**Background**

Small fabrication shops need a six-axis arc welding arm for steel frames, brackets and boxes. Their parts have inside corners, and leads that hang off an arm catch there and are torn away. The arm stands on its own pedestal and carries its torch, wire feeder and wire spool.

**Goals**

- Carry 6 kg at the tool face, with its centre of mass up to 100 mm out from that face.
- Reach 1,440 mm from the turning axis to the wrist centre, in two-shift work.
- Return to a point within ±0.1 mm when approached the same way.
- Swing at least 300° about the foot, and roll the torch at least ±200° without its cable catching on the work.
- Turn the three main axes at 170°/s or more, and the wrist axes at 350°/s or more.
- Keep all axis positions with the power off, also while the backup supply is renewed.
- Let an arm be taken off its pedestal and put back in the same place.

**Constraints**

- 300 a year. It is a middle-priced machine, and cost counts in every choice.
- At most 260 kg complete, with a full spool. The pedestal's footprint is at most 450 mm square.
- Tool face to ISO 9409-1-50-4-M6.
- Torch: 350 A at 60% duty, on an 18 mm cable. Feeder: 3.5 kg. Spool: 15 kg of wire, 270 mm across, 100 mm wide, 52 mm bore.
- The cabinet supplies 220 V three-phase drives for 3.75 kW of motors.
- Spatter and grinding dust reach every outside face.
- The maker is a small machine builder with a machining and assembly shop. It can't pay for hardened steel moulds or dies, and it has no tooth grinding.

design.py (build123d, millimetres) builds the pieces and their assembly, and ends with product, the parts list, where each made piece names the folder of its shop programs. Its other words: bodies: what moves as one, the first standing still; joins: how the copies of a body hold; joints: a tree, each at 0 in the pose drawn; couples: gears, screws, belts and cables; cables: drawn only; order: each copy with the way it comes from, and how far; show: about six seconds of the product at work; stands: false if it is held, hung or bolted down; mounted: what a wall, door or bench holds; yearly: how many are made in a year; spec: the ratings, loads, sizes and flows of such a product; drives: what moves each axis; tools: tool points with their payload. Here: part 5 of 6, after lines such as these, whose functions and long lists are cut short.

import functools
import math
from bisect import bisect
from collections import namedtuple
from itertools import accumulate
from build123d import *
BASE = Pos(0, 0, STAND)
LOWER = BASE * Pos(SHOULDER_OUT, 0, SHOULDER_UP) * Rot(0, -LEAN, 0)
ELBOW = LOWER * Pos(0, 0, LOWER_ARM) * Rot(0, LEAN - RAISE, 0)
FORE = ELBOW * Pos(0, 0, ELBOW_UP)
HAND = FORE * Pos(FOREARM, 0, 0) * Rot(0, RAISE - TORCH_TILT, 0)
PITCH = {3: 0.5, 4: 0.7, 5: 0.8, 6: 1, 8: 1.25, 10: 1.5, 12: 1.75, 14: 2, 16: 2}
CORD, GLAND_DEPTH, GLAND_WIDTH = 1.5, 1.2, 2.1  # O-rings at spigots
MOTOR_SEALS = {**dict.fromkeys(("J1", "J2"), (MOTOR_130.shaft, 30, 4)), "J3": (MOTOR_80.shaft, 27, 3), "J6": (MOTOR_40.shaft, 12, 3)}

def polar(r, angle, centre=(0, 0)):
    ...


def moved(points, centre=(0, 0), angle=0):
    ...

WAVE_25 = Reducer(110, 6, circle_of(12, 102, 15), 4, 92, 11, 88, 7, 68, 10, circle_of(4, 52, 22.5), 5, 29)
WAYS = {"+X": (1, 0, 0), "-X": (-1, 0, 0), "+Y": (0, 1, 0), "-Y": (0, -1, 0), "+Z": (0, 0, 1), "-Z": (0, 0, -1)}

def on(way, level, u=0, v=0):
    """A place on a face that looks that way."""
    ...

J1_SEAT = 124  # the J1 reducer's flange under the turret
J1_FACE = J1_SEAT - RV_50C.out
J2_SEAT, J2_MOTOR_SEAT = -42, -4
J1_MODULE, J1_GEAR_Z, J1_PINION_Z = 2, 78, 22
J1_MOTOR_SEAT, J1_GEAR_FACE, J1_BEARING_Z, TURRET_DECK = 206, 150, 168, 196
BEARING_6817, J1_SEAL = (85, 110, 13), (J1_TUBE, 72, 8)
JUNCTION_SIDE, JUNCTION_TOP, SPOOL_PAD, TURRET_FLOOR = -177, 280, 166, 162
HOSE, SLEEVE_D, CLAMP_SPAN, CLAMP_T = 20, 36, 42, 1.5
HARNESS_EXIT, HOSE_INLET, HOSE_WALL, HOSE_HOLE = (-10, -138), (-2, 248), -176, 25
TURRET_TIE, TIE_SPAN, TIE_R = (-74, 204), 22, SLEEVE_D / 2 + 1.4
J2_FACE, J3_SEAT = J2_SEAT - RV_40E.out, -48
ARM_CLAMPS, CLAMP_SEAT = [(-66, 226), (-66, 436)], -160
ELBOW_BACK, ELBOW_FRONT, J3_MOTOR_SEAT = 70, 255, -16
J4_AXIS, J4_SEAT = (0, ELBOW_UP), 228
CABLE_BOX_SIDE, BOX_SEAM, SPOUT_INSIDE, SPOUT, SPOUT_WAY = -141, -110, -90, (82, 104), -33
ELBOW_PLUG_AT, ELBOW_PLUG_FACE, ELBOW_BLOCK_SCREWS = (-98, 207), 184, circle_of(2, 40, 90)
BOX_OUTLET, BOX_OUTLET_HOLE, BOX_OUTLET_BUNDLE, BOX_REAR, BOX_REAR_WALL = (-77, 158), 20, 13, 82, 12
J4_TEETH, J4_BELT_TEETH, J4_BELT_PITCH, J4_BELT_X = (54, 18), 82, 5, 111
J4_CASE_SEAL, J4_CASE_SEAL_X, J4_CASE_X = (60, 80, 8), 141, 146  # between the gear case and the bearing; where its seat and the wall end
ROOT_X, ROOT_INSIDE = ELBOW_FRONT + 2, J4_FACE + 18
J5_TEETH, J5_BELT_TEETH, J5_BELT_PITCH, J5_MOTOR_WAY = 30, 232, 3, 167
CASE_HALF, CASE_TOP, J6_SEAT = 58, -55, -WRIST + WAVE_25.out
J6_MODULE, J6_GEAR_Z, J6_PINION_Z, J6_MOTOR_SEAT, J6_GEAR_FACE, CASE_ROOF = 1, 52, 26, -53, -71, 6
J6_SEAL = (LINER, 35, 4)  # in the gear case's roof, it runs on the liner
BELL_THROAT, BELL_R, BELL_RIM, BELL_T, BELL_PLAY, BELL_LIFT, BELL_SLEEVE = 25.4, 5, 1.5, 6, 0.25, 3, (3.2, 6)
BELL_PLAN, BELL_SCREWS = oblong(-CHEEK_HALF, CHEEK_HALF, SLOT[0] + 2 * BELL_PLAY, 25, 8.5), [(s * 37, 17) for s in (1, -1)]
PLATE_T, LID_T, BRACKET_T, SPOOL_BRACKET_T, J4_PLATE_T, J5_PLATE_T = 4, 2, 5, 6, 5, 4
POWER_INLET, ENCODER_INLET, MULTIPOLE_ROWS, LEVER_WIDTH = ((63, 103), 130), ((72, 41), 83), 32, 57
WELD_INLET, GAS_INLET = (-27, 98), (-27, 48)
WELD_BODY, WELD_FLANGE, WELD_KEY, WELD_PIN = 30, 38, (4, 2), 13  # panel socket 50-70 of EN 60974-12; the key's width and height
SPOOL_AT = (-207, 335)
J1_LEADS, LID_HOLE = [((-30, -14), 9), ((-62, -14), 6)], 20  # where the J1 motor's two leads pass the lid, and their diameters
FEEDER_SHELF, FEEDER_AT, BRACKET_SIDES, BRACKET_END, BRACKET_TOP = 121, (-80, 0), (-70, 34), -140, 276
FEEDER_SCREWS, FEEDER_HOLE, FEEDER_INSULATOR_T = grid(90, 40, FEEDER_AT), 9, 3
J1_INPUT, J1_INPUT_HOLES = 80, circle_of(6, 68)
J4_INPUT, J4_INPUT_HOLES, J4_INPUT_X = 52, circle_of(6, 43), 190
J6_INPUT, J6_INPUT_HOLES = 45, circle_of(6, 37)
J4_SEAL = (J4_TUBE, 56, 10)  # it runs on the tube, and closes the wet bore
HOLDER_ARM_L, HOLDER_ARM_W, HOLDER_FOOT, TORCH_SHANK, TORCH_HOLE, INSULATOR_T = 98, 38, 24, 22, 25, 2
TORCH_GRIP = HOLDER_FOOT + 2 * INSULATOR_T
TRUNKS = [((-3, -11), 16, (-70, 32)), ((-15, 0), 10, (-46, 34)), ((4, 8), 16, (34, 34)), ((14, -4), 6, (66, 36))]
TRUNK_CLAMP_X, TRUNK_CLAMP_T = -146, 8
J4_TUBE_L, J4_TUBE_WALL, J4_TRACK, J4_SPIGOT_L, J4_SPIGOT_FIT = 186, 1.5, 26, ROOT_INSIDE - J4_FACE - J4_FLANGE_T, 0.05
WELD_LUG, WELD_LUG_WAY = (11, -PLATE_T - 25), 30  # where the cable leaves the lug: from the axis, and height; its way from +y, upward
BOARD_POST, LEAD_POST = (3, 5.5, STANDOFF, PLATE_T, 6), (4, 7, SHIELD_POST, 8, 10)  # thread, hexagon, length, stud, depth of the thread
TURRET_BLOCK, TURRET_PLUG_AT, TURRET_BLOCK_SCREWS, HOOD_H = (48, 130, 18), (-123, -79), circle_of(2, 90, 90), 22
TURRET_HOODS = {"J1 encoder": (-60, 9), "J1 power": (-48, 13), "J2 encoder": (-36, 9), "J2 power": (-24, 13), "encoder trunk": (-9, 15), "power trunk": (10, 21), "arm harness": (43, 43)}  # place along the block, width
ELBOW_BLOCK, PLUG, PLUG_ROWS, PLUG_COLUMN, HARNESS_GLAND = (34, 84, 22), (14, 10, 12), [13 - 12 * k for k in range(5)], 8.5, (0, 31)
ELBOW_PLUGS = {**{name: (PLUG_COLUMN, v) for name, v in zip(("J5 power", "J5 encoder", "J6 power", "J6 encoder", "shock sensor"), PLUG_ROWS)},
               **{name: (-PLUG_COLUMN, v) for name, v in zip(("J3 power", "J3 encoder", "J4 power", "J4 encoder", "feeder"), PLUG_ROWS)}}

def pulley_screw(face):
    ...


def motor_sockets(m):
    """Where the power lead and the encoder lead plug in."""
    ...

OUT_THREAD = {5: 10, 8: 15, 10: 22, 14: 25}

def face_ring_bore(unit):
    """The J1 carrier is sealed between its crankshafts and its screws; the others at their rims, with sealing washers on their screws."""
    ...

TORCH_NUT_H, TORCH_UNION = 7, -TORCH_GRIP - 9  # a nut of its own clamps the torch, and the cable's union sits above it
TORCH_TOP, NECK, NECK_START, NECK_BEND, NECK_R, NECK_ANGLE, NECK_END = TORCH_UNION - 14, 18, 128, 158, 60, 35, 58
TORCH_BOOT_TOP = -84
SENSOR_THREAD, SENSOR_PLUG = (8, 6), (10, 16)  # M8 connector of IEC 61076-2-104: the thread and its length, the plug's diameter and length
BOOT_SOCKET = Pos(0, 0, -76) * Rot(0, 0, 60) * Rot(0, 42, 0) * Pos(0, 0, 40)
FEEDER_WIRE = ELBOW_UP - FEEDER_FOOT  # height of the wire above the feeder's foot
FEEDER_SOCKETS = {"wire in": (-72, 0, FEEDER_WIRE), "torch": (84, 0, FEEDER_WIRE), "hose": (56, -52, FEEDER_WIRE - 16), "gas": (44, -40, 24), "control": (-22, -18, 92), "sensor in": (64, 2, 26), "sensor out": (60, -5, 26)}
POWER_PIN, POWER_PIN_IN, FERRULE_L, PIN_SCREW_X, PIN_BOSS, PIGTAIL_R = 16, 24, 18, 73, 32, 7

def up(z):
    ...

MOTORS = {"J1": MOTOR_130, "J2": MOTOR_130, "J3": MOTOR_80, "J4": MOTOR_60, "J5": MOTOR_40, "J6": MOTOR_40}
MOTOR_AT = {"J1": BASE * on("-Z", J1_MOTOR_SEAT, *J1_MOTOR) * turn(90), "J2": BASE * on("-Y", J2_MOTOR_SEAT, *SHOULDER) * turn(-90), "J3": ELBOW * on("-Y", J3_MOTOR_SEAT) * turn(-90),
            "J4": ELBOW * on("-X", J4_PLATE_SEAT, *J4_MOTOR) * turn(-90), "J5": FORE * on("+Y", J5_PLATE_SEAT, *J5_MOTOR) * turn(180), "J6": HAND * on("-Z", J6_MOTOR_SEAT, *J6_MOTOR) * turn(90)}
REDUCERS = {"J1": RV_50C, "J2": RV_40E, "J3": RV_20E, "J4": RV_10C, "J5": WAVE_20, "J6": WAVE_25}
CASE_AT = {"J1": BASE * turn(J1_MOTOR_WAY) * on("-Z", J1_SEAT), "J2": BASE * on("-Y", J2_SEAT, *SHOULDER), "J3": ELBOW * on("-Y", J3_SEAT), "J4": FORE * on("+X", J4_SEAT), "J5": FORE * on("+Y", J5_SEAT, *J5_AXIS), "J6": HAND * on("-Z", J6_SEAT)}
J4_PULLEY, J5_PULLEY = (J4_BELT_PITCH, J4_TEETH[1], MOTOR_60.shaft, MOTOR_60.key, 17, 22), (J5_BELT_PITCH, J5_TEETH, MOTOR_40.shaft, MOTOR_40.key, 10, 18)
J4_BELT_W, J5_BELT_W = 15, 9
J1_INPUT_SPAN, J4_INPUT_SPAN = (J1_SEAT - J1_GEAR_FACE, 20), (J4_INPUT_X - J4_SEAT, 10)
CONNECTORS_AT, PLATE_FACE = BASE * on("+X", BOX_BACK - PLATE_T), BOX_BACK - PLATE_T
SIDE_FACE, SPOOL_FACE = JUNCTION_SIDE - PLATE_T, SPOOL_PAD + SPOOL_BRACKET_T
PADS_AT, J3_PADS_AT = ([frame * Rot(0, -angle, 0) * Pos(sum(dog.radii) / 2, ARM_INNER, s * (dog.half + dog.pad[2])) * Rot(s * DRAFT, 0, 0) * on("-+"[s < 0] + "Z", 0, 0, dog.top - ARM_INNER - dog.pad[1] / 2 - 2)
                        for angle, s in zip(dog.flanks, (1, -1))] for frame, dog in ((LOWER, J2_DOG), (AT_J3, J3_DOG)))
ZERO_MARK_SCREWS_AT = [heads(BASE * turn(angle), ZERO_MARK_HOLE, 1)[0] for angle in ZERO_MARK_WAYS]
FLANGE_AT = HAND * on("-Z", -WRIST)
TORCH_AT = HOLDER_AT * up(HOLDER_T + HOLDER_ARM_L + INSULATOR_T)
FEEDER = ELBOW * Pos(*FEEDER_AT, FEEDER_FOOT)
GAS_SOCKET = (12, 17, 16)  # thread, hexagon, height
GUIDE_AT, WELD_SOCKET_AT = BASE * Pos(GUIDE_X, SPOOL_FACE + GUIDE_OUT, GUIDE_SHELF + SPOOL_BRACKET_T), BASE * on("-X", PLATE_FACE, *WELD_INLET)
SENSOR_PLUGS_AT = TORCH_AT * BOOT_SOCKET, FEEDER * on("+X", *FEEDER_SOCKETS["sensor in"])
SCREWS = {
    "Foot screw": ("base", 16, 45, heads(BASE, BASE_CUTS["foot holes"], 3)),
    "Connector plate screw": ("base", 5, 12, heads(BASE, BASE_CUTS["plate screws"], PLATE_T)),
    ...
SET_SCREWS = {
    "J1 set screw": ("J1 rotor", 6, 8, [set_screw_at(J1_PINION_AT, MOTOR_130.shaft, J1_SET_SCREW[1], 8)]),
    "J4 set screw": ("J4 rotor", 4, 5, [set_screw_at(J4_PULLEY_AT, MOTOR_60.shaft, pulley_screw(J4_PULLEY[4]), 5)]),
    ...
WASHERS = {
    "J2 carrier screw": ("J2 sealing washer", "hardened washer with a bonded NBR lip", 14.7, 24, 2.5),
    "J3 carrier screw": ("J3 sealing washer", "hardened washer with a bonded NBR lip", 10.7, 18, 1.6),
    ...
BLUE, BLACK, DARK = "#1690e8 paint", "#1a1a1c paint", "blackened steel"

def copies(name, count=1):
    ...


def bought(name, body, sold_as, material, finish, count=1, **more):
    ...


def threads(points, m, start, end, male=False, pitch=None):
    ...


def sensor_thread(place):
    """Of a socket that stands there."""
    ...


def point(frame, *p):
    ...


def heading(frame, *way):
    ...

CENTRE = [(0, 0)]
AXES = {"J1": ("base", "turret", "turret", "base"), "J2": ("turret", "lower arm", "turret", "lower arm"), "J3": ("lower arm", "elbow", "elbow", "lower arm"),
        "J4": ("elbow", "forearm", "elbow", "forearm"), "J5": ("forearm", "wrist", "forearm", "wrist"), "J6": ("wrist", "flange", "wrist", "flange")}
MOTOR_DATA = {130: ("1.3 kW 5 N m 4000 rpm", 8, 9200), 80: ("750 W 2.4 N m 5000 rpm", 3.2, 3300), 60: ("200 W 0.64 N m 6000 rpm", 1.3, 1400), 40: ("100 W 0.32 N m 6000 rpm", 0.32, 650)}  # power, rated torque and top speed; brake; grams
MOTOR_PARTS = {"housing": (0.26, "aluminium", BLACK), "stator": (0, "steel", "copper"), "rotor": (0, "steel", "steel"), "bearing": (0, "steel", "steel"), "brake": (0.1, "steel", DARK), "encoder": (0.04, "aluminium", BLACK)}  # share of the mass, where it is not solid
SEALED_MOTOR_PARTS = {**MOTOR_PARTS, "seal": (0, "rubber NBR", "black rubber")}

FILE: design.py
REDUCER_DATA = {"J1": ("hollow cycloidal reducer RV-50C", 32.54, 14600), "J2": ("cycloidal reducer RV-40E", 121, 9300), "J3": ("cycloidal reducer RV-20E", 121, 4700), "J4": ("hollow cycloidal reducer RV-10C", 27, 4600),
                "J5": ("flat sealed strain wave reducer size 20, input shaft type, with crossed roller bearing and two input bearings", 80, 750),
                "J6": (f"flat strain wave reducer size 25, hollow shaft type, bore {WAVE_25.bore}, with sealed crossed roller bearing and two input bearings", 30, 1100)}
INPUT_THREADS = {"J1": (J1_INPUT_HOLES, 5, J1_INPUT_SPAN[0], J1_INPUT_SPAN[0] + 12.5), "J4": (J4_INPUT_HOLES, 4, J4_INPUT_SPAN[0], J4_INPUT_SPAN[0] + 10), "J6": (J6_INPUT_HOLES, 3, J6_SEAT - J6_GEAR_FACE, J6_SEAT - J6_GEAR_FACE + 7.5)}
MOTOR, REDUCER = {}, {}
for axis, (_, _, carrier_of_motor, carrier_of_output) in AXES.items():
    m, unit, (title, ratio, grams) = MOTORS[axis], REDUCERS[axis], REDUCER_DATA[axis]
    rating, brake, motor_grams = MOTOR_DATA[m.frame]
    sold_as = f"{axis} AC servo motor, {m.frame} frame, {rating}, with {'shaft seal, ' * (axis in MOTOR_SEALS)}holding brake {brake} N m and absolute encoder"
    for part, (share, material, finish) in (SEALED_MOTOR_PARTS if axis in MOTOR_SEALS else MOTOR_PARTS).items():
        more = {"threads": threads(CENTRE, 6, m.shaft_l, m.shaft_l - 15)} if part == "rotor" and m.frame >= 80 else {"grams": round(share * motor_grams)} if share else {}
        bought(f"{axis} motor {part}", f"{axis} rotor" if part == "rotor" else carrier_of_motor, sold_as, material, finish, 1 + (part == "bearing"), **more)
        MOTOR.setdefault(axis, []).extend(copies(f"{axis} motor {part}", 1 + (part == "bearing")))
    sold_as, cycloidal = f"{axis} {title}, ratio {ratio}", "cycloidal" in title
    output = f"{axis} reducer " + ("carrier" if cycloidal else "output")
    bought(f"{axis} reducer case", carrier_of_motor, sold_as, "steel", BLUE if axis in ("J2", "J3") else DARK, grams=round(0.33 * grams))
    bought(output, carrier_of_output, sold_as, "steel", BLUE if axis in ("J2", "J3") else "steel", grams=round((0.55 if cycloidal else 0.27) * grams), threads=threads(unit.out_holes, unit.out_screw, unit.out, unit.out - math.copysign(OUT_THREAD[unit.out_screw], unit.out)))
    bought(f"{axis} reducer input", f"{axis} rotor" if axis in ("J2", "J3") else f"{axis} input", sold_as, "steel", "steel", **({"threads": threads(*INPUT_THREADS[axis])} if axis in INPUT_THREADS else {}))
    REDUCER[axis] = [f"{axis} reducer case-1", f"{output}-1", f"{axis} reducer input-1"]
    if cycloidal:
        bought(f"{axis} main bearing", carrier_of_motor, sold_as, "steel", "steel", 2)
        bought(f"{axis} carrier O-ring", carrier_of_output, f"O-ring {face_ring_bore(unit)} x {CORD} NBR", "rubber NBR", "black rubber")
        REDUCER[axis] += copies(f"{axis} main bearing", 2)
    else:
        bought(f"{axis} input bearing", carrier_of_motor, sold_as, "steel", "steel")
        bought(f"{axis} pilot bearing", carrier_of_output, sold_as, "steel", "steel")
        REDUCER[axis] += [f"{axis} input bearing-1", f"{axis} pilot bearing-1"]
    if axis != "J5":
        bought(f"{axis} case O-ring", carrier_of_motor, f"O-ring {unit.spigot} x {CORD} NBR", "rubber NBR", "black rubber")
    if axis not in ("J4", "J5"):  # those two drive belts
        bought(f"{axis} motor O-ring", carrier_of_motor, f"O-ring {m.spigot} x {CORD} NBR", "rubber NBR", "black rubber")

for axis, size, inner, outer in (("J1", "6817 C3 85 x 110 x 13", "J1 input", "turret"), ("J4", "6813-2RS C3 65 x 85 x 10", "J4 input", "elbow"), ("J5", "6813-2RS C3 65 x 85 x 10", "wrist", "forearm")):
    bought(f"{axis} bearing inner ring", inner, f"ball bearing {size}", "steel", "steel")
    bought(f"{axis} bearing outer ring", outer, f"ball bearing {size}", "steel", "steel")
for name, body_name, (pitch, teeth, bore, _, face, hub) in (("J4 motor pulley", "J4 rotor", J4_PULLEY), ("J5 motor pulley", "J5 rotor", J5_PULLEY), ("J5 input pulley", "J5 input", J5_PULLEY)):
    bought(name, body_name, f"timing pulley HTD {pitch}M, {teeth} teeth, bore {bore} with keyway", "aluminium", "aluminium", threads=[{"male": False, "d": 4, "pitch": PITCH[4], "from": [-hub / 2, 0, pulley_screw(face)], "to": [-bore / 2, 0, pulley_screw(face)]}])
for name, body_name, sold_as, (thread, _, _), plate, material, finish, count in (
        ("Gas inlet", "base", "bulkhead gas coupling M12x1", GAS_SOCKET, PLATE_T, "brass", "brass", 1), ("Side socket", "turret", "round panel socket M12x1", GAS_SOCKET, PLATE_T, "brass", "nickel", 2),
        ("Wire guide", "turret", "polyamide wire conduit bulkhead fitting M12x1", GAS_SOCKET, SPOOL_BRACKET_T, "PA6", "black plastic", 1)):
    bought(name, body_name, sold_as, material, finish, count, threads=threads(CENTRE, thread, 0, -plate - 14, True, 1))
    bought(f"{name} nut", body_name, f"panel nut M{thread}x1", "brass", "brass", count, threads=threads(CENTRE, thread, 0, 5, pitch=1))
bought("Welding socket", "base", "insulated welding cable panel socket 50-70, 400 A, 13 mm pin, with cable lug", "brass", "black plastic", grams=160, threads=threads(CENTRE, WELD_BODY, -PLATE_T, -PLATE_T - 14, True, 1.5))
bought("Welding socket nut", "base", f"panel nut M{WELD_BODY}x1.5", "brass", "brass", threads=threads(CENTRE, WELD_BODY, 0, 5, pitch=1.5))
bought("J4 belt", "elbow", f"toothed belt HTD {J4_BELT_TEETH * J4_BELT_PITCH}-5M-{J4_BELT_W}", "rubber CR", "black rubber")
bought("J5 belt", "forearm", f"toothed belt HTD {J5_BELT_TEETH * J5_BELT_PITCH}-3M-{J5_BELT_W}", "rubber CR", "black rubber")
bought("Drag felt", "turret", "felt washer 52 x 70 x 4", "felt", "grey felt")
TIES = {"Turret cable tie": ("turret", "Side plate"), "Lower cable tie": ("lower arm", "Lower arm"), "Upper cable tie": ("lower arm", "Lower arm"), "Elbow cable tie": ("elbow", "Elbow housing")}
for name, (body_name, _) in TIES.items():
    bought(name, body_name, "cable tie 4.8 x 300", "PA6", "black plastic" if body_name == "turret" else "#8c8a86 plastic", flexible=True)
bought("Torch cable grommet", "elbow", "cable grommet 19 x 24 for a 7 mm wall", "rubber CR", "black rubber")
bought("Hose grommet", "turret", "cable grommet 21 x 25 for a 12 mm wall", "rubber CR", "black rubber")
bought("Feeder lead grommet", "elbow", f"split cable grommet {BOX_OUTLET_BUNDLE + 1} x {BOX_OUTLET_HOLE} for a {BOX_REAR_WALL} mm wall", "rubber CR", "black rubber")
bought("J4 tube bush", "forearm", "ribbed edge bush for a 29 mm bore", "PA6", "black plastic", 2)
bought("Cable guide sleeve", "wrist", f"aluminium round spacer M3 x {BELL_T}, plain, outside {BELL_SLEEVE[1]}", "aluminium", "aluminium", len(BELL_SCREWS))
bought("J1 tube bush", "base", "ribbed edge bush for a 45 mm bore", "PA6", "black plastic", 2)
for name, (_, d) in zip(("Motor lead grommet", "Encoder lead grommet"), J1_LEADS):
    bought(name, "turret", f"split cable grommet {d + 1} x {LID_HOLE} for a 2 mm wall", "rubber CR", "black rubber")
bought("Feeder insulator", "elbow", "insulating shoulder bush M6", "PA6-GF30", "black plastic", 8)
for axis, body_name, sizes in (("J1", "turret", J1_SEAL), ("J4", "J4 input", J4_SEAL), ("J6", "wrist", J6_SEAL)):
    bought(f"{axis} lip seal", body_name, "shaft seal {} x {} x {} NBR".format(*sizes), "rubber NBR", "black rubber")
bought("J4 case seal", "elbow", "shaft seal {} x {} x {} FKM".format(*J4_CASE_SEAL), "rubber FKM", "black rubber")  # it runs at 5.7 m/s
bought("J4 wear sleeve", "J4 input", "thin-walled shaft wear sleeve for a 60 mm shaft, 10 wide", "stainless steel", "stainless steel")
bought("Lead clip", "elbow", "P-clip 10 mm for an M4 screw", "PA6", "black plastic")
bought("Multipole connector", "base", "heavy-duty multipole connector 24B, bulkhead housing with 46-pole pin insert, 500 V 16 A", "aluminium", "grey paint", grams=330)
bought("Encoder connector", "base", "heavy-duty multipole connector 10B, screened bulkhead housing with 42-pole socket insert, 250 V 10 A", "aluminium", "grey paint", grams=210)
for name, body_name, (m, _, length, stud, depth), count in (("Standoff", "base", BOARD_POST, 4), ("Shield post", "elbow", LEAD_POST, 3)):
    bought(name, body_name, f"hexagon standoff M{m} x {length}, male and female", "brass", "brass", count, threads=threads(CENTRE, m, 0, -stud, True) + threads(CENTRE, m, length, length - depth))
bought("Eye bolt", "turret", "eye bolt DIN 580 M12", "steel", "zinc steel", 2, threads=threads(CENTRE, 12, 0, -20.5, True))
bought("Grease plug", "lower arm", "screw plug M8 with sealing ring", "steel", BLUE, 2, threads=threads(CENTRE, 8, 0, -8, True))
bought("J1 stop buffer", "turret", "polyurethane sleeve 17.5 x 24 x 15, 90 Shore A", "TPU", "black rubber")
for name, body_name in (("Turret hose clamp", "turret"), ("Arm hose clamp", "lower arm")):
    bought(name, body_name, "saddle clamp 20 mm", "steel", "zinc steel", 2)
bought("Turret plug block", "turret", "modular connector frame with keyed, hooded plugs: two of 6 poles 600 V 23 A, four of 6 poles 50 V 4 A, one of 54 poles 250 V 16 A", "PA6", "black plastic", grams=280, threads=threads(TURRET_BLOCK_SCREWS, 5, 0, 11))
bought("Elbow plug block", "elbow", "modular connector frame with ten keyed plugs of 6 poles, 600 V 13 A", "PA6", "black plastic", grams=100, threads=threads(ELBOW_BLOCK_SCREWS, 5, 0, 11))
FEEDER_NAME, TORCH_NAME = "MIG feeder unit for robots, 24 V 80 W, with gas valve and shock sensor socket", "air-cooled robot MIG torch 350 A with shock sensor and 35 degree neck"
bought("Feeder body", "elbow", FEEDER_NAME, "aluminium", "#2a2a2c paint", grams=1700,
       threads=sensor_thread(on("+X", *FEEDER_SOCKETS["sensor in"])) + threads(moved(FEEDER_SCREWS, (-FEEDER_AT[0], 0)), 6, 0, 14) + threads([(PIN_SCREW_X, 0)], 6, FEEDER_WIRE + PIN_BOSS / 2, FEEDER_WIRE + POWER_PIN / 2))
bought("Feeder motor", "elbow", FEEDER_NAME, "steel", BLACK, grams=1500)
bought("Feeder roll", "elbow", FEEDER_NAME, "steel", "brass", 2)
bought("Feeder knob", "elbow", FEEDER_NAME, "PA6", "black plastic")
FEEDER_PARTS = ["Feeder body-1", "Feeder motor-1", *copies("Feeder roll", 2), "Feeder knob-1"]
TORCH_PARTS = {"Torch body": ("brass", "brass"), "Shock sensor": ("aluminium", "aluminium"), "Torch boot": ("rubber", "black rubber"), "Neck clamp": ("brass", "#b9a878 paint"), "Gooseneck": ("copper", BLACK),
               "Gas diffuser": ("brass", "brass"), "Contact tip": ("copper", "copper"), "Gas nozzle": ("copper", "#6a6660 metal")}
for name, (material, finish) in TORCH_PARTS.items():
    bought(name, "flange", TORCH_NAME, material, finish, **({"threads": threads(CENTRE, TORCH_SHANK, TORCH_TOP, -TORCH_GRIP + 2, True, 1.5)} if name == "Torch body" else {}))
TORCH_PLUG = "torch plug with union M22x1.5, boot and shock sensor socket"
bought("Torch nut", "flange", TORCH_PLUG, "brass", "brass", threads=threads(CENTRE, TORCH_SHANK, 0, 10, pitch=1.5))
bought("Torch cable boot", "flange", TORCH_PLUG, "rubber", "black rubber", threads=sensor_thread(BOOT_SOCKET))
for name, body_name in (("Sensor plug", "flange"), ("Pigtail plug", "elbow")):
    bought(name, body_name, "insulated sensor plug M8x1, 2 poles, 50 V 3 A", "PA6", "black plastic", threads=threads(CENTRE, SENSOR_THREAD[0], 0, SENSOR_THREAD[1] + 1, pitch=1))
bought("Torch clamp nut", "flange", "thin nut M22x1.5, thread lock", "brass", "brass", threads=threads(CENTRE, TORCH_SHANK, 0, TORCH_NUT_H, pitch=1.5))
bought("Power pin", "elbow", "power pin 16 mm of the torch cable, 350 A, with a pigtail for its two control cores", "brass", "brass")
bought("Wire spool", "turret", "spool of welding wire D270", "PS", "white plastic", prop=True)
bought("Welding wire", "turret", "spool of welding wire D270", "steel", "copper", grams=4500, prop=True)


def hinge(name, on_body, moves, frame, way=(0, 0, 1), **more):
    return {"name": name, "type": "hinge", "on": on_body, "moves": moves, "at": point(frame), "axis": heading(frame, *way), **more}


# frame and direction of the axis, range from the pose as drawn, rated and peak torque, speed
# The controller keeps these ranges; the hard stops of J1, J2 and J3 lie 0.5 to 6 degrees beyond them.
MOTION = {"J1": (BASE * up(J1_SEAT), (0, 0, 1), [-170, 170], 460, 1200, 200), "J2": (LOWER * Pos(0, J2_SEAT, 0), (0, 1, 0), [-32, 163], 412, 1030, 190), "J3": (ELBOW * Pos(0, J3_SEAT, 0), (0, 1, 0), [-169, 58], 167, 412, 200),
          "J4": (FORE * Pos(J4_SEAT, 0, 0), (1, 0, 0), [-170, 170], 38, 110, 400), "J5": (HAND, (0, 1, 0), [-225, 15], 17, 50, 430), "J6": (FLANGE_AT, (0, 0, 1), [-220, 220], 13, 38, 600)}
JOINTS = [hinge(axis, *AXES[axis][:2], frame, way, range=span) for axis, (frame, way, span, *_) in MOTION.items()]
JOINTS += [hinge(f"{axis} input", AXES[axis][2], f"{axis} input", *MOTION[axis][:2]) for axis in ("J1", "J4", "J5", "J6")]
JOINTS += [hinge(f"{axis} rotor", AXES[axis][2], f"{axis} rotor", MOTOR_AT[axis], (0, 0, 1 if axis in ("J5", "J6") else -1)) for axis in AXES]
COUPLES = [{"follows": f"{axis} rotor" if axis in ("J2", "J3") else f"{axis} input", "drive": axis, "ratio": sign * REDUCER_DATA[axis][1], "between": [REDUCER[axis][2], REDUCER[axis][1]], "unit": True} for axis, sign in zip(AXES, (1, 1, -1, -1, -1, -1))]
COUPLES += [{"follows": "J1 rotor", "drive": "J1 input", "ratio": -J1_GEAR_Z / J1_PINION_Z, "between": ["J1 pinion-1", "J1 centre gear-1"]},
            {"follows": "J4 rotor", "drive": "J4 input", "between": ["J4 motor pulley-1", "J4 pulley sleeve-1"], "belt": "J4 belt-1"},
            {"follows": "J5 rotor", "drive": "J5 input", "between": ["J5 motor pulley-1", "J5 input pulley-1"], "belt": "J5 belt-1"},
            {"follows": "J6 rotor", "drive": "J6 input", "ratio": -J6_GEAR_Z / J6_PINION_Z, "between": ["J6 pinion-1", "J6 centre gear-1"]}]
# The gear cases of J1 to J4 and J6 are filled with grease through one plug with the other out. At J1 it goes in at the base, and at J2 and J3 at the arm's hub, through the reducer, and out on the motor's side;
# at J4 it goes in on the barrel, through the reducer, and out at the forearm's root.
# The J5 reducer is sealed and greased for life. The tool flange, the J4 tube's flange, the turret's lid and side plate, the cable box's cap and the forearm's covers are set on liquid gasket, which is not drawn; it also fills the 0.5 mm round each lead in the lead plug
JOINS = [["Pedestal column-1", "Pedestal foot-1", "weld"], ["Pedestal top-1", "Pedestal column-1", "weld"], ["J1 guard tube-1", "Base-1", "glue"], ["Cable clamp-1", "Base-1", "press"], ["Type plate-1", "Base-1", "glue"], ["J1 lip seal-1", "Turret-1", "press"],
         ["J1 bearing inner ring-1", "J1 centre gear-1", "press"], ["J4 bearing inner ring-1", "J4 pulley sleeve-1", "press"], ["J5 bearing inner ring-1", "Trunnion-1", "press"],
         ["J1 bearing outer ring-1", "Turret-1", "press"], ["J4 bearing outer ring-1", "Elbow housing-1", "press"], ["J5 bearing outer ring-1", "Forearm-1", "press"],
         ["J4 lip seal-1", "J4 pulley sleeve-1", "press"], ["J4 wear sleeve-1", "J4 pulley sleeve-1", "press"], ["J4 case seal-1", "Elbow housing-1", "press"], ["J6 lip seal-1", "Wrist body-1", "press"], ["J1 stop pin-1", "Turret-1", "press"], ["J1 stop buffer-1", "J1 stop pin-1", "press"], ["J1 pointer-1", "Base-1", "press"],
         *[[copy, seat, "press"] for name, seat in (("J1 tube bush", "J1 guard tube-1"), ("Foot dowel", "Pedestal top-1"), ("Holder dowel", "Holder plate-1"), ("J3 stop post", "Elbow housing-1")) for copy in copies(name, 2)],
         ["J2 scale-1", "J2 reducer case-1", "glue"], ["J3 scale-1", "J3 reducer case-1", "glue"], ["J4 scale-1", "Elbow housing-1", "glue"], *[[copy, "Forearm-1", "glue"] for copy in copies("J5 scale", 2)], ["J6 scale-1", "Wrist body-1", "glue"],
         *[[pad, "Lower arm-1", "glue"] for pad in copies("Stop pad", 2) + copies("J3 stop pad", 2)], *[[f"{name}-1", f"{wall}-1", "linked"] for name, (_, wall) in TIES.items()], ["J4 guard tube-1", "Forearm-1", "press"], ["Lead plug-1", "Forearm-1", "press"], ["J6 liner-1", "Tool flange-1", "glue"], *[[bush, "J4 guard tube-1", "press"] for bush in copies("J4 tube bush", 2)], ["Tool dowel-1", "Tool flange-1", "press"]]


def put(names, frame=None, way="+Z", travel=60):
    """One step: these copies come from that side of the frame."""
    names = [name if name[0] == "@" or name.rsplit("-", 1)[-1].isdigit() else f"{name}-1" for name in ([names] if isinstance(names, str) else names)]
    return {"put": names, **({"from": heading(frame, *WAYS[way]), "travel": travel} if frame else {})}


def screw_in(*names):
    steps = []
    for name in names:
        _, _, length, where = SCREWS.get(name) or SET_SCREWS[name]
        steps += [put(copies(piece, len(where)), where[0], "+Z", length + 2) for piece in (*WASHERS.get(name, ())[:1], name)]
    return steps


def group(name, *steps):
    return {"group": name, "steps": list(steps)}


def bearing(axis):
    return [f"{axis} bearing inner ring", f"{axis} bearing outer ring"]

def reducer_in(axis, names=None, travel=90):
    return [put(f"{axis} case O-ring", CASE_AT[axis]), put(names or REDUCER[axis], CASE_AT[axis], "+Z", travel), *screw_in(f"{axis} case screw")]


def motor_in(axis, names=None, travel=90):
    return [put(f"{axis} motor O-ring", MOTOR_AT[axis], "-Z", travel), put(names or MOTOR[axis], MOTOR_AT[axis], "-Z", travel + 60), *screw_in(f"{axis} motor screw")]


# The belts are endless: they are laid round their pulleys with the motor plates slack, and then tensioned
ORDER = [
    put("Pedestal foot"), put("Pedestal column", BASE), put("Pedestal top", BASE), put(copies("Foot dowel", 2), BASE),
    group("J1 gearing", put(REDUCER["J1"]), put("J1 centre gear", BASE), *screw_in("J1 gear screw"), put(bearing("J1"), BASE)),
    group("foot", put("Turret"), put("J1 lip seal", BASE, "-Z", 80), put("J1 stop pin", BASE, "-Z"), put("J1 stop buffer", BASE, "-Z"), *reducer_in("J1", "@J1 gearing"), put("J1 carrier O-ring", BASE, "-Z"),
          put("Base", BASE, "-Z", 120), *screw_in("J1 carrier screw"), put("J1 guard tube", BASE, "-Z", 210), {**put("J1 tube bush-1"), "path": [[0, 0, 130], [-230, 0, 0]]}, put("J1 tube bush-2", BASE, "-Z"),
          {**put("Cable clamp"), "path": [[-82, 0, 0], [0, 0, 30], [-80, 0, 0]]}, put("Bottom plate", BASE, "-Z"), *screw_in("Bottom plate screw")),
    put("@foot", BASE), *[{**put(copies(name, 4)[k:k + 2]), "path": [[0, 0, 50], [0, side, 0]]} for name in ("Foot washer", "Foot screw") for k, side in ((0, 120), (2, -120))],
    *[{**put(copies(name, 2)), "path": [[0, 0, 25], [0, -80, 0]]} for name in ("Earth washer", "Earth screw")], put("Type plate", BASE, "-Y"), put(["Zero mark", "J1 pointer"], BASE, "+X"), put(copies("Eye bolt", 2), BASE, "+Z", 25),
    *[put(screw, place, "+Z", 10) for screw, place in zip(copies("Zero mark screw", 2), ZERO_MARK_SCREWS_AT)],
    group("J1 motor", put(MOTOR["J1"]), put("J1 pinion", BASE, "-Z"), *screw_in("J1 set screw")), *motor_in("J1", "@J1 motor", 340), *screw_in("J1 grease plug", "J1 outlet plug"),
    *reducer_in("J2"), *motor_in("J2"), *screw_in("J2 input screw"), put("J2 carrier O-ring", BASE, "-Y"), put("J2 scale", BASE), *screw_in("J2 outlet plug"),
    group("lower arm", put("Lower arm"), *[put(pad, place, "+Z", 10) for pad, place in zip(copies("Stop pad", 2) + copies("J3 stop pad", 2), PADS_AT + J3_PADS_AT)]),
    put("@lower arm", LOWER, "-Y", 140), *screw_in("J2 carrier screw"),
    group("J4 sleeve", put("J4 pulley sleeve"), put(bearing("J4"), FORE, "+X", 90), put("J4 wear sleeve", FORE, "+X", 70)),
    group("J4 motor", put(MOTOR["J4"]), put("J4 motor pulley", FORE, "-X"), *screw_in("J4 set screw")),
    group("elbow", put("Elbow housing"), put(copies("J3 stop post", 2), ELBOW, "-Y"), put("J4 case seal", FORE, "-X", 90), put("Elbow plug block", ELBOW, "-Y"), *screw_in("Elbow plug screw"), put("Feeder lead grommet", ELBOW, "-X", 40),
          *reducer_in("J3"), *motor_in("J3"), *screw_in("J3 input screw"), put("J3 carrier O-ring", ELBOW, "-Y"),
          *reducer_in("J4"), put(copies("Shield post", 3), FORE, "-X", 70), put("@J4 sleeve", FORE, "-X", 140), *screw_in("J4 sleeve screw"), put("J4 motor plate", FORE, "-X", 70), *screw_in("J4 plate screw"), put("@J4 motor", FORE, "+X", 180), *screw_in("J4 motor screw"),
          *screw_in("J4 grease plug", "J3 outlet plug"), put("J3 scale", ELBOW, "-X", 20), put("J4 scale", ELBOW, "+Y", 20), {**put("J4 belt"), "in_place": "wound"}),
    put("@elbow", ELBOW, "+Y", 160), *screw_in("J3 carrier screw"), put(copies("Grease plug", 2), LOWER, "-Y", 30),
    group("forearm", put("Forearm"), put("Lead plug", FORE, "-Z"), put("J4 guard tube", FORE, "-X", 40), put("J4 tube bush-1", FORE, "+X", 12), put("J4 tube bush-2", FORE, "-X", 12)),
    put("J4 carrier O-ring", FORE, "+X"), put("@forearm", FORE, "+X", 190), *screw_in("J4 carrier screw", "J4 outlet plug"), put("J4 lip seal", FORE, "-X"),
    put("Lead shield", FORE, "-X"), put("Lead clip", FORE, "-X"), *screw_in("Shield screw"),
    group("J6 gearing", put(REDUCER["J6"]), put("J6 centre gear", HAND), *screw_in("J6 gear screw")),
    group("wrist", put("Wrist body"), put("J6 lip seal", HAND, "-Z"), *reducer_in("J6", "@J6 gearing"), *screw_in("J6 grease plug", "J6 outlet plug"), put("J6 scale", HAND, "+X", 20)),
    put("@wrist", HAND, "-Z", 130), put(REDUCER["J5"], FORE, "+Y"), *screw_in("J5 case screw"),
    *[{**put(copies(name, 6)), "path": [heading(HAND, 0, -30, 0), heading(HAND, 0, 0, 90)]} for name in ("J5 output washer", "J5 output screw")],
    group("trunnion", put("Trunnion"), put(bearing("J5"), FORE, "+Y")), put("@trunnion", FORE, "-Y"), *screw_in("Trunnion screw"),
    group("J6 motor", put(MOTOR["J6"]), put("J6 pinion", HAND, "-Z"), *screw_in("J6 set screw")), *motor_in("J6", "@J6 motor", 100), put("Wrist cap", HAND), *screw_in("Wrist cap screw"),
    put("J5 motor plate", FORE, "+Y"), *screw_in("J5 plate screw"), put(MOTOR["J5"], FORE, "-Y", 190), *screw_in("J5 motor screw"), put(["J5 motor pulley", "J5 input pulley"], FORE, "+Y"), *screw_in("J5 motor set screw", "J5 input set screw"),
    {**put("J5 belt"), "in_place": "wound"}, put("Left cover", FORE, "+Y"), put("Right cover", FORE, "-Y"), *screw_in("Left cover screw", "Right cover screw"), put(copies("J5 scale", 2), FORE, "+X", 20),
    put("Elbow cover", FORE, "-X"), *screw_in("Elbow cover screw"), put("Feeder bracket", FORE, "-X"), *screw_in("Feeder bracket screw"), put("Torch cable grommet", FORE, "-X", 20),
    put(copies("Feeder insulator", 8)[:4], FORE), put(copies("Feeder insulator", 8)[4:], FORE, "-Z", 10), put(FEEDER_PARTS, FORE), *screw_in("Feeder screw"),
    group("connectors", put("Connector plate"), put(["Multipole connector", "Encoder connector", "Welding socket", "Gas inlet"], BASE, "-X"), *screw_in("Multipole screw"),
          put(["Welding socket nut", "Gas inlet nut"], BASE, "+X", 45)),
    group("battery", put("Battery hatch"), put(copies("Standoff", 4), BASE, "+X", 30), put("Battery board", BASE, "+X"), *screw_in("Board screw")),
    *[put(name, BASE, "-X", 130) for name in ("Earth lead washer", "Earth lead screw")], put("@connectors", BASE, "-X"), *screw_in("Connector plate screw"), put("@battery", BASE, "-X", 40), *screw_in("Hatch screw"),
    group("lid", put("Turret lid"), put("Turret plug block", BASE, "-Z"), *screw_in("Turret plug screw"), put(["Motor lead grommet", "Encoder lead grommet"], BASE, "+Z", 10)),
    {**put("@lid"), "path": [[0, 0, 42], [0, -20, 0], [0, 0, 40], [-220, 0, 0]]}, *screw_in("Lid screw"), put("Hose grommet", BASE, "-X", 30),
    group("side plate", put("Side plate"), put(copies("Side socket", 2), BASE, "-Y"), put(copies("Side socket nut", 2), BASE, "+Y")), put("@side plate", BASE, "-Y"), *screw_in("Side plate screw"),
    put([*copies("Turret hose clamp", 2), *copies("Arm hose clamp", 2)], BASE, "-Y"), *screw_in("Turret clamp screw", "Arm clamp screw"),
    put("Turret clamp nut", BASE, "+Y", 15), {**put(list(TIES)), "in_place": "tied"}, put("Cable box cap", ELBOW, "-Y"), *screw_in("Box cap screw"),
    group("spool holder", put("Spool bracket"), put("Spool spindle", BASE, "+Y"), *screw_in("Spindle screw"), put("Wire guide", BASE), put("Wire guide nut", BASE, "-Z")),
    put("@spool holder", BASE, "+Y"), *screw_in("Spool bracket screw"), put(["Wire spool", "Welding wire"], BASE, "+Y", 120), put("Drag felt", BASE, "+Y"), put("Spool washer", BASE, "+Y"), *screw_in("Drag screw"),
    group("tool flange", put("Tool flange"), put("Tool dowel", FLANGE_AT), put("J6 liner", FLANGE_AT, "-Z")), put("@tool flange", FLANGE_AT), *screw_in("Flange screw"),
    {**put("J6 cable guide"), "path": [heading(HAND, 0, 0, BELL_LIFT), heading(HAND, 0, BELL_RIM, 0), heading(HAND, 110, 0, 0)]}, put(copies("Cable guide sleeve", 2), HAND, "+Z", 10), *screw_in("Cable guide screw"),
    group("holder", put("Holder plate"), put(copies("Holder dowel", 2), FLANGE_AT), put("Holder arm", FLANGE_AT), *screw_in("Holder arm screw")), put("@holder", FLANGE_AT), *screw_in("Holder screw"),
    group("torch", put(list(TORCH_PARTS)), put("Torch insulator-1", FLANGE_AT, "-Z"), put("Torch key", FLANGE_AT, "+X", 20)),
    {**put("Torch insulator-2"), "path": [heading(FLANGE_AT, 0, 0, -15), heading(FLANGE_AT, 80, 0, 0)]}, put("@torch", FLANGE_AT), {**put("Torch clamp nut"), "path": [heading(FLANGE_AT, 0, 0, -26), heading(FLANGE_AT, 80, 0, 0)]},
    # The torch cable goes in pin first, from the holder up through J6 and J4.
    put("Power pin", FEEDER, "+X", 28), *screw_in("Power pin screw"), {**put(["Torch nut", "Torch cable boot"]), "path": [heading(FLANGE_AT, 0, 0, -15), heading(FLANGE_AT, 80, 0, 0)]},
    *[put(name, place, "+Z", 12) for name, place in zip(("Sensor plug", "Pigtail plug"), SENSOR_PLUGS_AT)],
]


def cable(d, finish, *runs):
    """runs: (body, frame, points). A point with six numbers gives its direction; else the neighbours do."""
    stations = [(body_name, Vector(point(frame, *p[:3])), p[3:] and Vector(heading(frame, *p[3:]))) for body_name, frame, points in runs for p in points]
    through = []
    for k, (body_name, p, way) in enumerate(stations):
        sides = [(b[1] - a[1]).normalized() for a, b in zip(stations[max(k - 1, 0):k + 1], stations[max(k, 1):k + 2])]
        through.append([body_name, list(p), list((way or sum(sides, Vector())).normalized())])
    return {"d": d, "finish": finish, "through": through}


def socket(axis, k):
    """The end of a lead at the motor: 0 power and brake, 1 encoder."""
    return AXES[axis][2], MOTOR_AT[axis], [(*motor_sockets(MOTORS[axis])[k], -1, 0, 0)]


# Supply, all from the cabinet, through the two multipole connectors:
#   six drive outputs, 220 V three-phase: J1 and J2 6 A (18 peak) on 1.5 mm2, J3 4.4 A (13) on 1 mm2, J4 1.6 A and J5, J6 1.1 A on 0.5 mm2
#   the power connector's 46 poles: 18 phases, those of J1 and J2 on two poles each (6 more), 6 earths, 12 for the brakes, 4 for feeder and valve; the encoders' 42: 24, 2 for the shock sensor, 12 for the user
#   24 V 3 A for the six brakes, a pair in each power lead, each on a relay output of its drive; 24 V 4 A for the feeder and its gas valve, from the elbow's plug block
#   an earth core in each power lead, to the motor's frame and so to its link; the base has an earth lead from the power connector, and two earth screws on its foot
#   5 V 1 A and a serial pair for each encoder; the battery board adds 3.6 V to keep their turn counts
#   the torch's shock sensor, 24 V 10 mA, opens an input of the two-channel stop circuit, which with the pendant's stop button cuts the drives in the cabinet;
#   its pair runs in the torch cable to an insulated socket on the feeder, on to the elbow's plug block, and with the encoders' leads to their connector
#   welding current, 350 A at 60%, on 70 mm2 (16 across) from the welding socket, on in the black hose; shielding gas, 4 bar, from the gas inlet, on in the grey sleeve
#   torch and feeder carry the welding voltage, and are insulated from the arm; the current returns from the work to the welding set
# The trunks rise through J1 to the turret's plug block, which serves J1 and J2; the grey sleeve leads on to the elbow's, which serves J3 to J6.
# The grey sleeve is flame-resistant aramid. The hose, the wire's conduit and the leads behind the elbow wear jackets of it, which stop at the clamps and are not drawn.
# In the connector box each trunk lies in a service loop of 220 to 275 mm, so that the plate comes 60 mm off the box to be wired.
# Between the clamp in the base's throat and the turret the trunks lie loose, in a loop on the bottom plate and up the tube, so that J1 twists 0.7 m or more of each.
# The wrist's leads are clipped to the shield, away from pulleys and belt. From there to the forearm they wind half a turn round the torch cable either way, which takes 3 mm out of their bow.
RUBBER, SLEEVE_GREY = "black rubber", "#8c8a86 fabric"


def trunk(k, finish, in_box, loop, *beyond_j1):
    at, d, clamp = TRUNKS[k]
    gripped = [(x, *clamp, 1, 0, 0) for x in (TRUNK_CLAMP_X, TRUNK_CLAMP_X + TRUNK_CLAMP_T)]
    return cable(d, finish, ("base", BASE, [*in_box, *gripped, *loop, (*at, J1_FACE + 10, 0, 0, 1)]), ("turret", BASE, [(*at, TURRET_DECK, 0, 0, 1)]), *beyond_j1)


def behind(inlet, y, z=0):
    """The end of a lead at the back of a multipole connector, so far from its middle."""
    return PLATE_FACE + 14, inlet[0][0] + y, inlet[0][1] + z, 1, 0, 0


def hood(name, way=1):
    """The end of a lead at the turret's plug block, heading out (1) or in (-1)."""
    return TURRET_PLUG_AT[0] + TURRET_BLOCK[0] / 2, TURRET_PLUG_AT[1] - TURRET_HOODS[name][0], JUNCTION_TOP - TURRET_BLOCK[2] - HOOD_H / 2, way, 0, 0


def plug(at, way=1):
    """The same at the elbow's."""
    return ELBOW_PLUG_FACE - ELBOW_BLOCK[2] - PLUG[2], ELBOW_PLUG_AT[0] + at[0], ELBOW_PLUG_AT[1] - at[1], -way, 0, 0


def through_lid(k):
    return (*J1_LEADS[k][0], JUNCTION_TOP + LID_T / 2, 0, 0, 1)


def through_j4(y, z):
    return [("elbow", FORE, [(ROOT_INSIDE - J4_TUBE_L - 3, y, z, 1, 0, 0)]), ("forearm", FORE, [(ROOT_INSIDE + 3, y, z, 1, 0, 0)])]


def in_spout(aside, y, along, way=-1):
    """A point in the spout of the elbow's cable box, heading in (1) or out (-1)."""
    (x, z), (dx, dz) = moved([(aside, along)], SPOUT, SPOUT_WAY)[0], polar(way, SPOUT_WAY + 90)
    return x, y, z, dx, 0, dz


def out_of_spout(aside, y):
    return [in_spout(aside, y, 26), in_spout(aside, y, -6)]


def through_outlet(y, z, way=1):
    """Both faces of the cable box's rear wall, so far from the grommet's middle, heading in (1) or out (-1)."""
    return [(x, BOX_OUTLET[0] + y, BOX_OUTLET[1] + z, way, 0, 0) for x in (BOX_REAR, BOX_REAR + BOX_REAR_WALL)[::way]]


HOSE_Y, ARM_HOSE_Y = SIDE_FACE - HOSE / 2 - 0.3, CLAMP_SEAT - HOSE / 2 - 0.3
# The fork is open above and below, so that the torch cable rises out of its sag and takes the bend of J5 in one arc.
TORCH_SAG, TORCH_BEND, LINER_MOUTH = [(376, 0, -33), (436, 0, -40), (487, 0, -24), (525, 0, 8, 1, 0, 0.8)], 62, CASE_TOP - 2
TORCH_RUN = [("elbow", FORE, [(ELBOW_BACK - 6, 0, -0.5, 1, 0, -0.05)]), *through_j4(0, -3), ("forearm", FORE, TORCH_SAG),
             ("wrist", HAND, [(-TORCH_BEND, 0, TORCH_BEND + LINER_MOUTH, 1, 0, 0), (TORCH_BEND * (math.sqrt(0.5) - 1), 0, TORCH_BEND * math.sqrt(0.5) + LINER_MOUTH, 1, 0, -1), (0, 0, LINER_MOUTH, 0, 0, -1)]), ("flange", TORCH_AT, [(0, 0, TORCH_BOOT_TOP, 0, 0, 1)])]
COIL_X, COIL_Z = polar(100.6, 189, SPOOL_AT)
# The sleeve's loop stands out on the axis of J2. It has 550 mm from the turret's tie to the arm's, which J2 never takes more than 490 apart; the hose has 660 between clamps at most 500 apart.
HARNESS = [("turret", BASE, [(TURRET_TIE[0] - 6, JUNCTION_SIDE + TIE_R, TURRET_TIE[1], 1, 0, 0), (*HARNESS_EXIT, 258), (21, -151, 286), (120, -211, 317), (151, -222, 363)]),
           ("lower arm", BASE, [(152, -209, 420), (105, -168, 480), (63, -151, 505), (14, -130, 539)]),
           ("lower arm", LOWER, [(-54, -118, 220), (-64, -118, 320), (-58, -118, 420), (-56, -124, 490)]), ("lower arm", ELBOW, [(-19, -154, -91), (-43, -164, -42)]),
           ("elbow", ELBOW, [(-31, -171, 14), (2, -170, 57), (56, -129, 84), in_spout(0, -115, 8, 1), in_spout(0, -114, 30, 1)])]
CABLES = [
    trunk(0, RUBBER, [behind(POWER_INLET, 35), (-236, 88, 104), (-209, 52, 110), (-203, 19, 112), (-208, -17, 100), (-206, -50, 68), (-185, -66, 44)],
          [(-91, -85, 31), (-20, -128, 34), (52, -124, 39), (80, -103, 32), (88, -72, 23), (75, -42, 17), (40, -19, 19), (8, -12, 41)], ("turret", BASE, [(-8, -20, 228), (-24, -45, 250), (-61, -79, 252), hood("power trunk", -1)])),
    trunk(1, RUBBER, [behind(ENCODER_INLET, 16), (-228, 87, 58), (-206, 66, 87), (-203, 28, 98), (-204, -14, 81), (-186, -39, 50)],
          [(-91, -56, 35), (-18, -85, 37), (68, -86, 37), (129, -11, 39), (82, 90, 45), (13, 105, 32), (-22, 79, 16), (-27, 39, 14), (-17, 8, 35)], ("turret", BASE, [(-24, -17, 238), (-58, -56, 252), hood("encoder trunk", -1)])),
    trunk(2, RUBBER, [(PLATE_FACE - WELD_LUG[1], *polar(WELD_LUG[0], WELD_LUG_WAY, WELD_INLET), 0, *polar(1, WELD_LUG_WAY)), (-255, 17, 112), (-253, 44, 105), (-244, 63, 88), (-230, 70, 66), (-211, 64, 46), (-178, 42, 33)],
          [(-90, 52, 31), (-20, 110, 29), (60, 116, 42), (99, 88, 37), (109, 53, 28), (93, 21, 19), (53, 3, 17), (18, 3, 37)], ("turret", BASE, [(-10, 7, 236), (-51, 3, 260), (HOSE_WALL + 16, *HOSE_INLET, -1, 0, 0)])),
    trunk(3, "black plastic", [(PLATE_FACE + 18, *GAS_INLET, 1, 0, 0), (-225, -18, 67), (-219, 24, 92), (-210, 63, 76), (-186, 73, 49)],
          [(-87, 89, 40), (-20, 127, 43), (72, 117, 21), (130, 50, 35), (129, -14, 47), (99, -34, 38), (65, -20, 27), (42, -10, 29), (17, -6, 45)],
          ("turret", BASE, [(4, -19, 239), (-32, -80, 223), (-118, -86, 200), (-127, -132, 206), (TURRET_TIE[0] - 6, JUNCTION_SIDE + TIE_R + 8, TURRET_TIE[1] + 8, 1, 0, 0)]),
          *[(link, frame, [(x, y + 11, z) for x, y, z, *_ in points[k == 0:len(points) - 2 * (k == 4)]]) for k, (link, frame, points) in enumerate(HARNESS)],
          ("elbow", ELBOW, [in_spout(-4, -104, 8, 1), (104, -100, 136), (155, -113, 147), (174, -89, 149), (157, -61, 150), *through_outlet(0, -3.5, -1), (20, -65, 155), (-25, -61, 153)]), ("elbow", FEEDER, [(*FEEDER_SOCKETS["gas"], 0, 1, 0)])),
    cable(J1_LEADS[0][1], RUBBER, ("turret", BASE, [hood("J1 power"), (-48, -21, 249), through_lid(0), (-29, -17, 317), (-28, -6, 334)]), socket("J1", 0)),
    cable(J1_LEADS[1][1], RUBBER, ("turret", BASE, [hood("J1 encoder"), through_lid(1), (-52, -21, 338), (-36, -9, 376)]), socket("J1", 1)),
    cable(9, RUBBER, ("turret", BASE, [hood("J2 power"), (-41, -49, 235), (-1, -33, 228), (48, -4, 228, 1, 0.3, 0), (100, 31, 233), (136, 92, 265), (151, 123, 312)]), socket("J2", 0)),
    cable(6, RUBBER, ("turret", BASE, [hood("J2 encoder"), (-25, -46, 214), (14, -14, 228), (48, 2, 244, 1, 0.4, 0), (96, 47, 245), (127, 129, 269), (149, 172, 323)]), socket("J2", 1)),
    cable(SLEEVE_D, SLEEVE_GREY, *HARNESS),
    cable(16, RUBBER, ("turret", BASE, [(-138, -112, JUNCTION_TOP - TURRET_BLOCK[2] - HOOD_H, 0, 0, -1), (-127, -126, 204), *HARNESS[0][2]]), *HARNESS[1:4], ("elbow", ELBOW, [*HARNESS[4][2], plug(HARNESS_GLAND, -1)])),  # the leads of J3 to J6 in the sleeve
    cable(8, RUBBER, ("elbow", ELBOW, [plug(ELBOW_PLUGS["J3 power"]), (119, -123, 168), *out_of_spout(22.5, -101), (71, -85, 68), (54, -41, 87), (42, 11, 102), (-38, 64, 73), (-86, 80, -8), (-73, 83, -85), (-23, 84, -95)]), socket("J3", 0)),
    cable(5, RUBBER, ("elbow", ELBOW, [plug(ELBOW_PLUGS["J3 encoder"]), (117, -133, 174), *out_of_spout(23.5, -110), (80, -87, 61), (67, -45, 95), (34, 14, 110), (-46, 84, 72), (-82, 114, -10), (-61, 121, -75), (-19, 121, -82)]), socket("J3", 1)),
    cable(6, RUBBER, ("elbow", ELBOW, [plug(ELBOW_PLUGS["J4 power"]), (110, -116, 207), (125, -132, 151), *out_of_spout(23.5, -119), (77, -102, 56), (75, -65, 64), (81, -37, 96), (76, -1, 112), (59, 56, 120), (51, 87, 171), (55, 97, 254), (96, 106, 291), (172, 111, 289)]), socket("J4", 0)),
    cable(5, RUBBER, ("elbow", ELBOW, [plug(ELBOW_PLUGS["J4 encoder"]), (120, -121, 218), (140, -133, 158), *out_of_spout(23.5, -127), (80, -108, 51), (87, -69, 59), (91, -41, 95), (82, -1, 111), (63, 61, 114), (52, 93, 171), (56, 103, 254), (96, 113, 292), (196, 111, 295)]), socket("J4", 1)),
    cable(HOSE, RUBBER, ("turret", BASE, [(HOSE_WALL + 16, *HOSE_INLET, -1, 0, 0), (HOSE_WALL - 3, *HOSE_INLET, -1, 0, 0), (-240, -63, 240, 0, -1, 0), (-240, -128, 238, 0, -1, 0), (-162, HOSE_Y, 243, 1, 0, 0.1), (-110, HOSE_Y, 268), (-62, HOSE_Y, 287, 1, 0, 0), (42, -218, 281), (116, -237, 284), (178, -252, 332), (198, -253, 412)]),
          ("lower arm", BASE, [(155, -234, 475), (84, -202, 508), (24, -173, 527)]), ("lower arm", LOWER, [(-66, ARM_HOSE_Y, 226, 0, 0, 1), (-72, -172, 330), (-66, ARM_HOSE_Y, 436, 0, 0, 1), (-92, -175, 514)]),
          ("elbow", ELBOW, [(-147, -168, -98), (-216, -158, -59), (-241, -146, 10), (-218, -128, 94), (-162, -100, 155), (-98, -68, 180)]), ("elbow", FEEDER, [(*FEEDER_SOCKETS["hose"], 1, 0, 0)])),
    cable(7, RUBBER, ("elbow", FEEDER, [(*FEEDER_SOCKETS["control"], 0, 0, 1), (1, -25, 132), (53, -35, 137), (96, -53, 105)]),
          ("elbow", ELBOW, [(42, -73, 182), *through_outlet(0, 3), (117, -82, 171), (127, -104, 231), plug(ELBOW_PLUGS["feeder"], -1)])),
    # The wire's conduit is 1.9 m long and held at its two ends only, which J2 and J3 never take more than 1.38 m apart; between them it stands in a free loop of R160
    cable(9, RUBBER, ("turret", GUIDE_AT, [(0, 0, GAS_SOCKET[2], 0, 0, 1)]), ("lower arm", BASE, [(-380, 210, 750), (-390, 300, 960)]),
          ("elbow", BASE, [(-460, 490, 1140), (-700, 550, 1180), (-850, 370, 1090), (-720, 130, 1000)]), ("elbow", FEEDER, [(*FEEDER_SOCKETS["wire in"], 1, 0, 0)])),
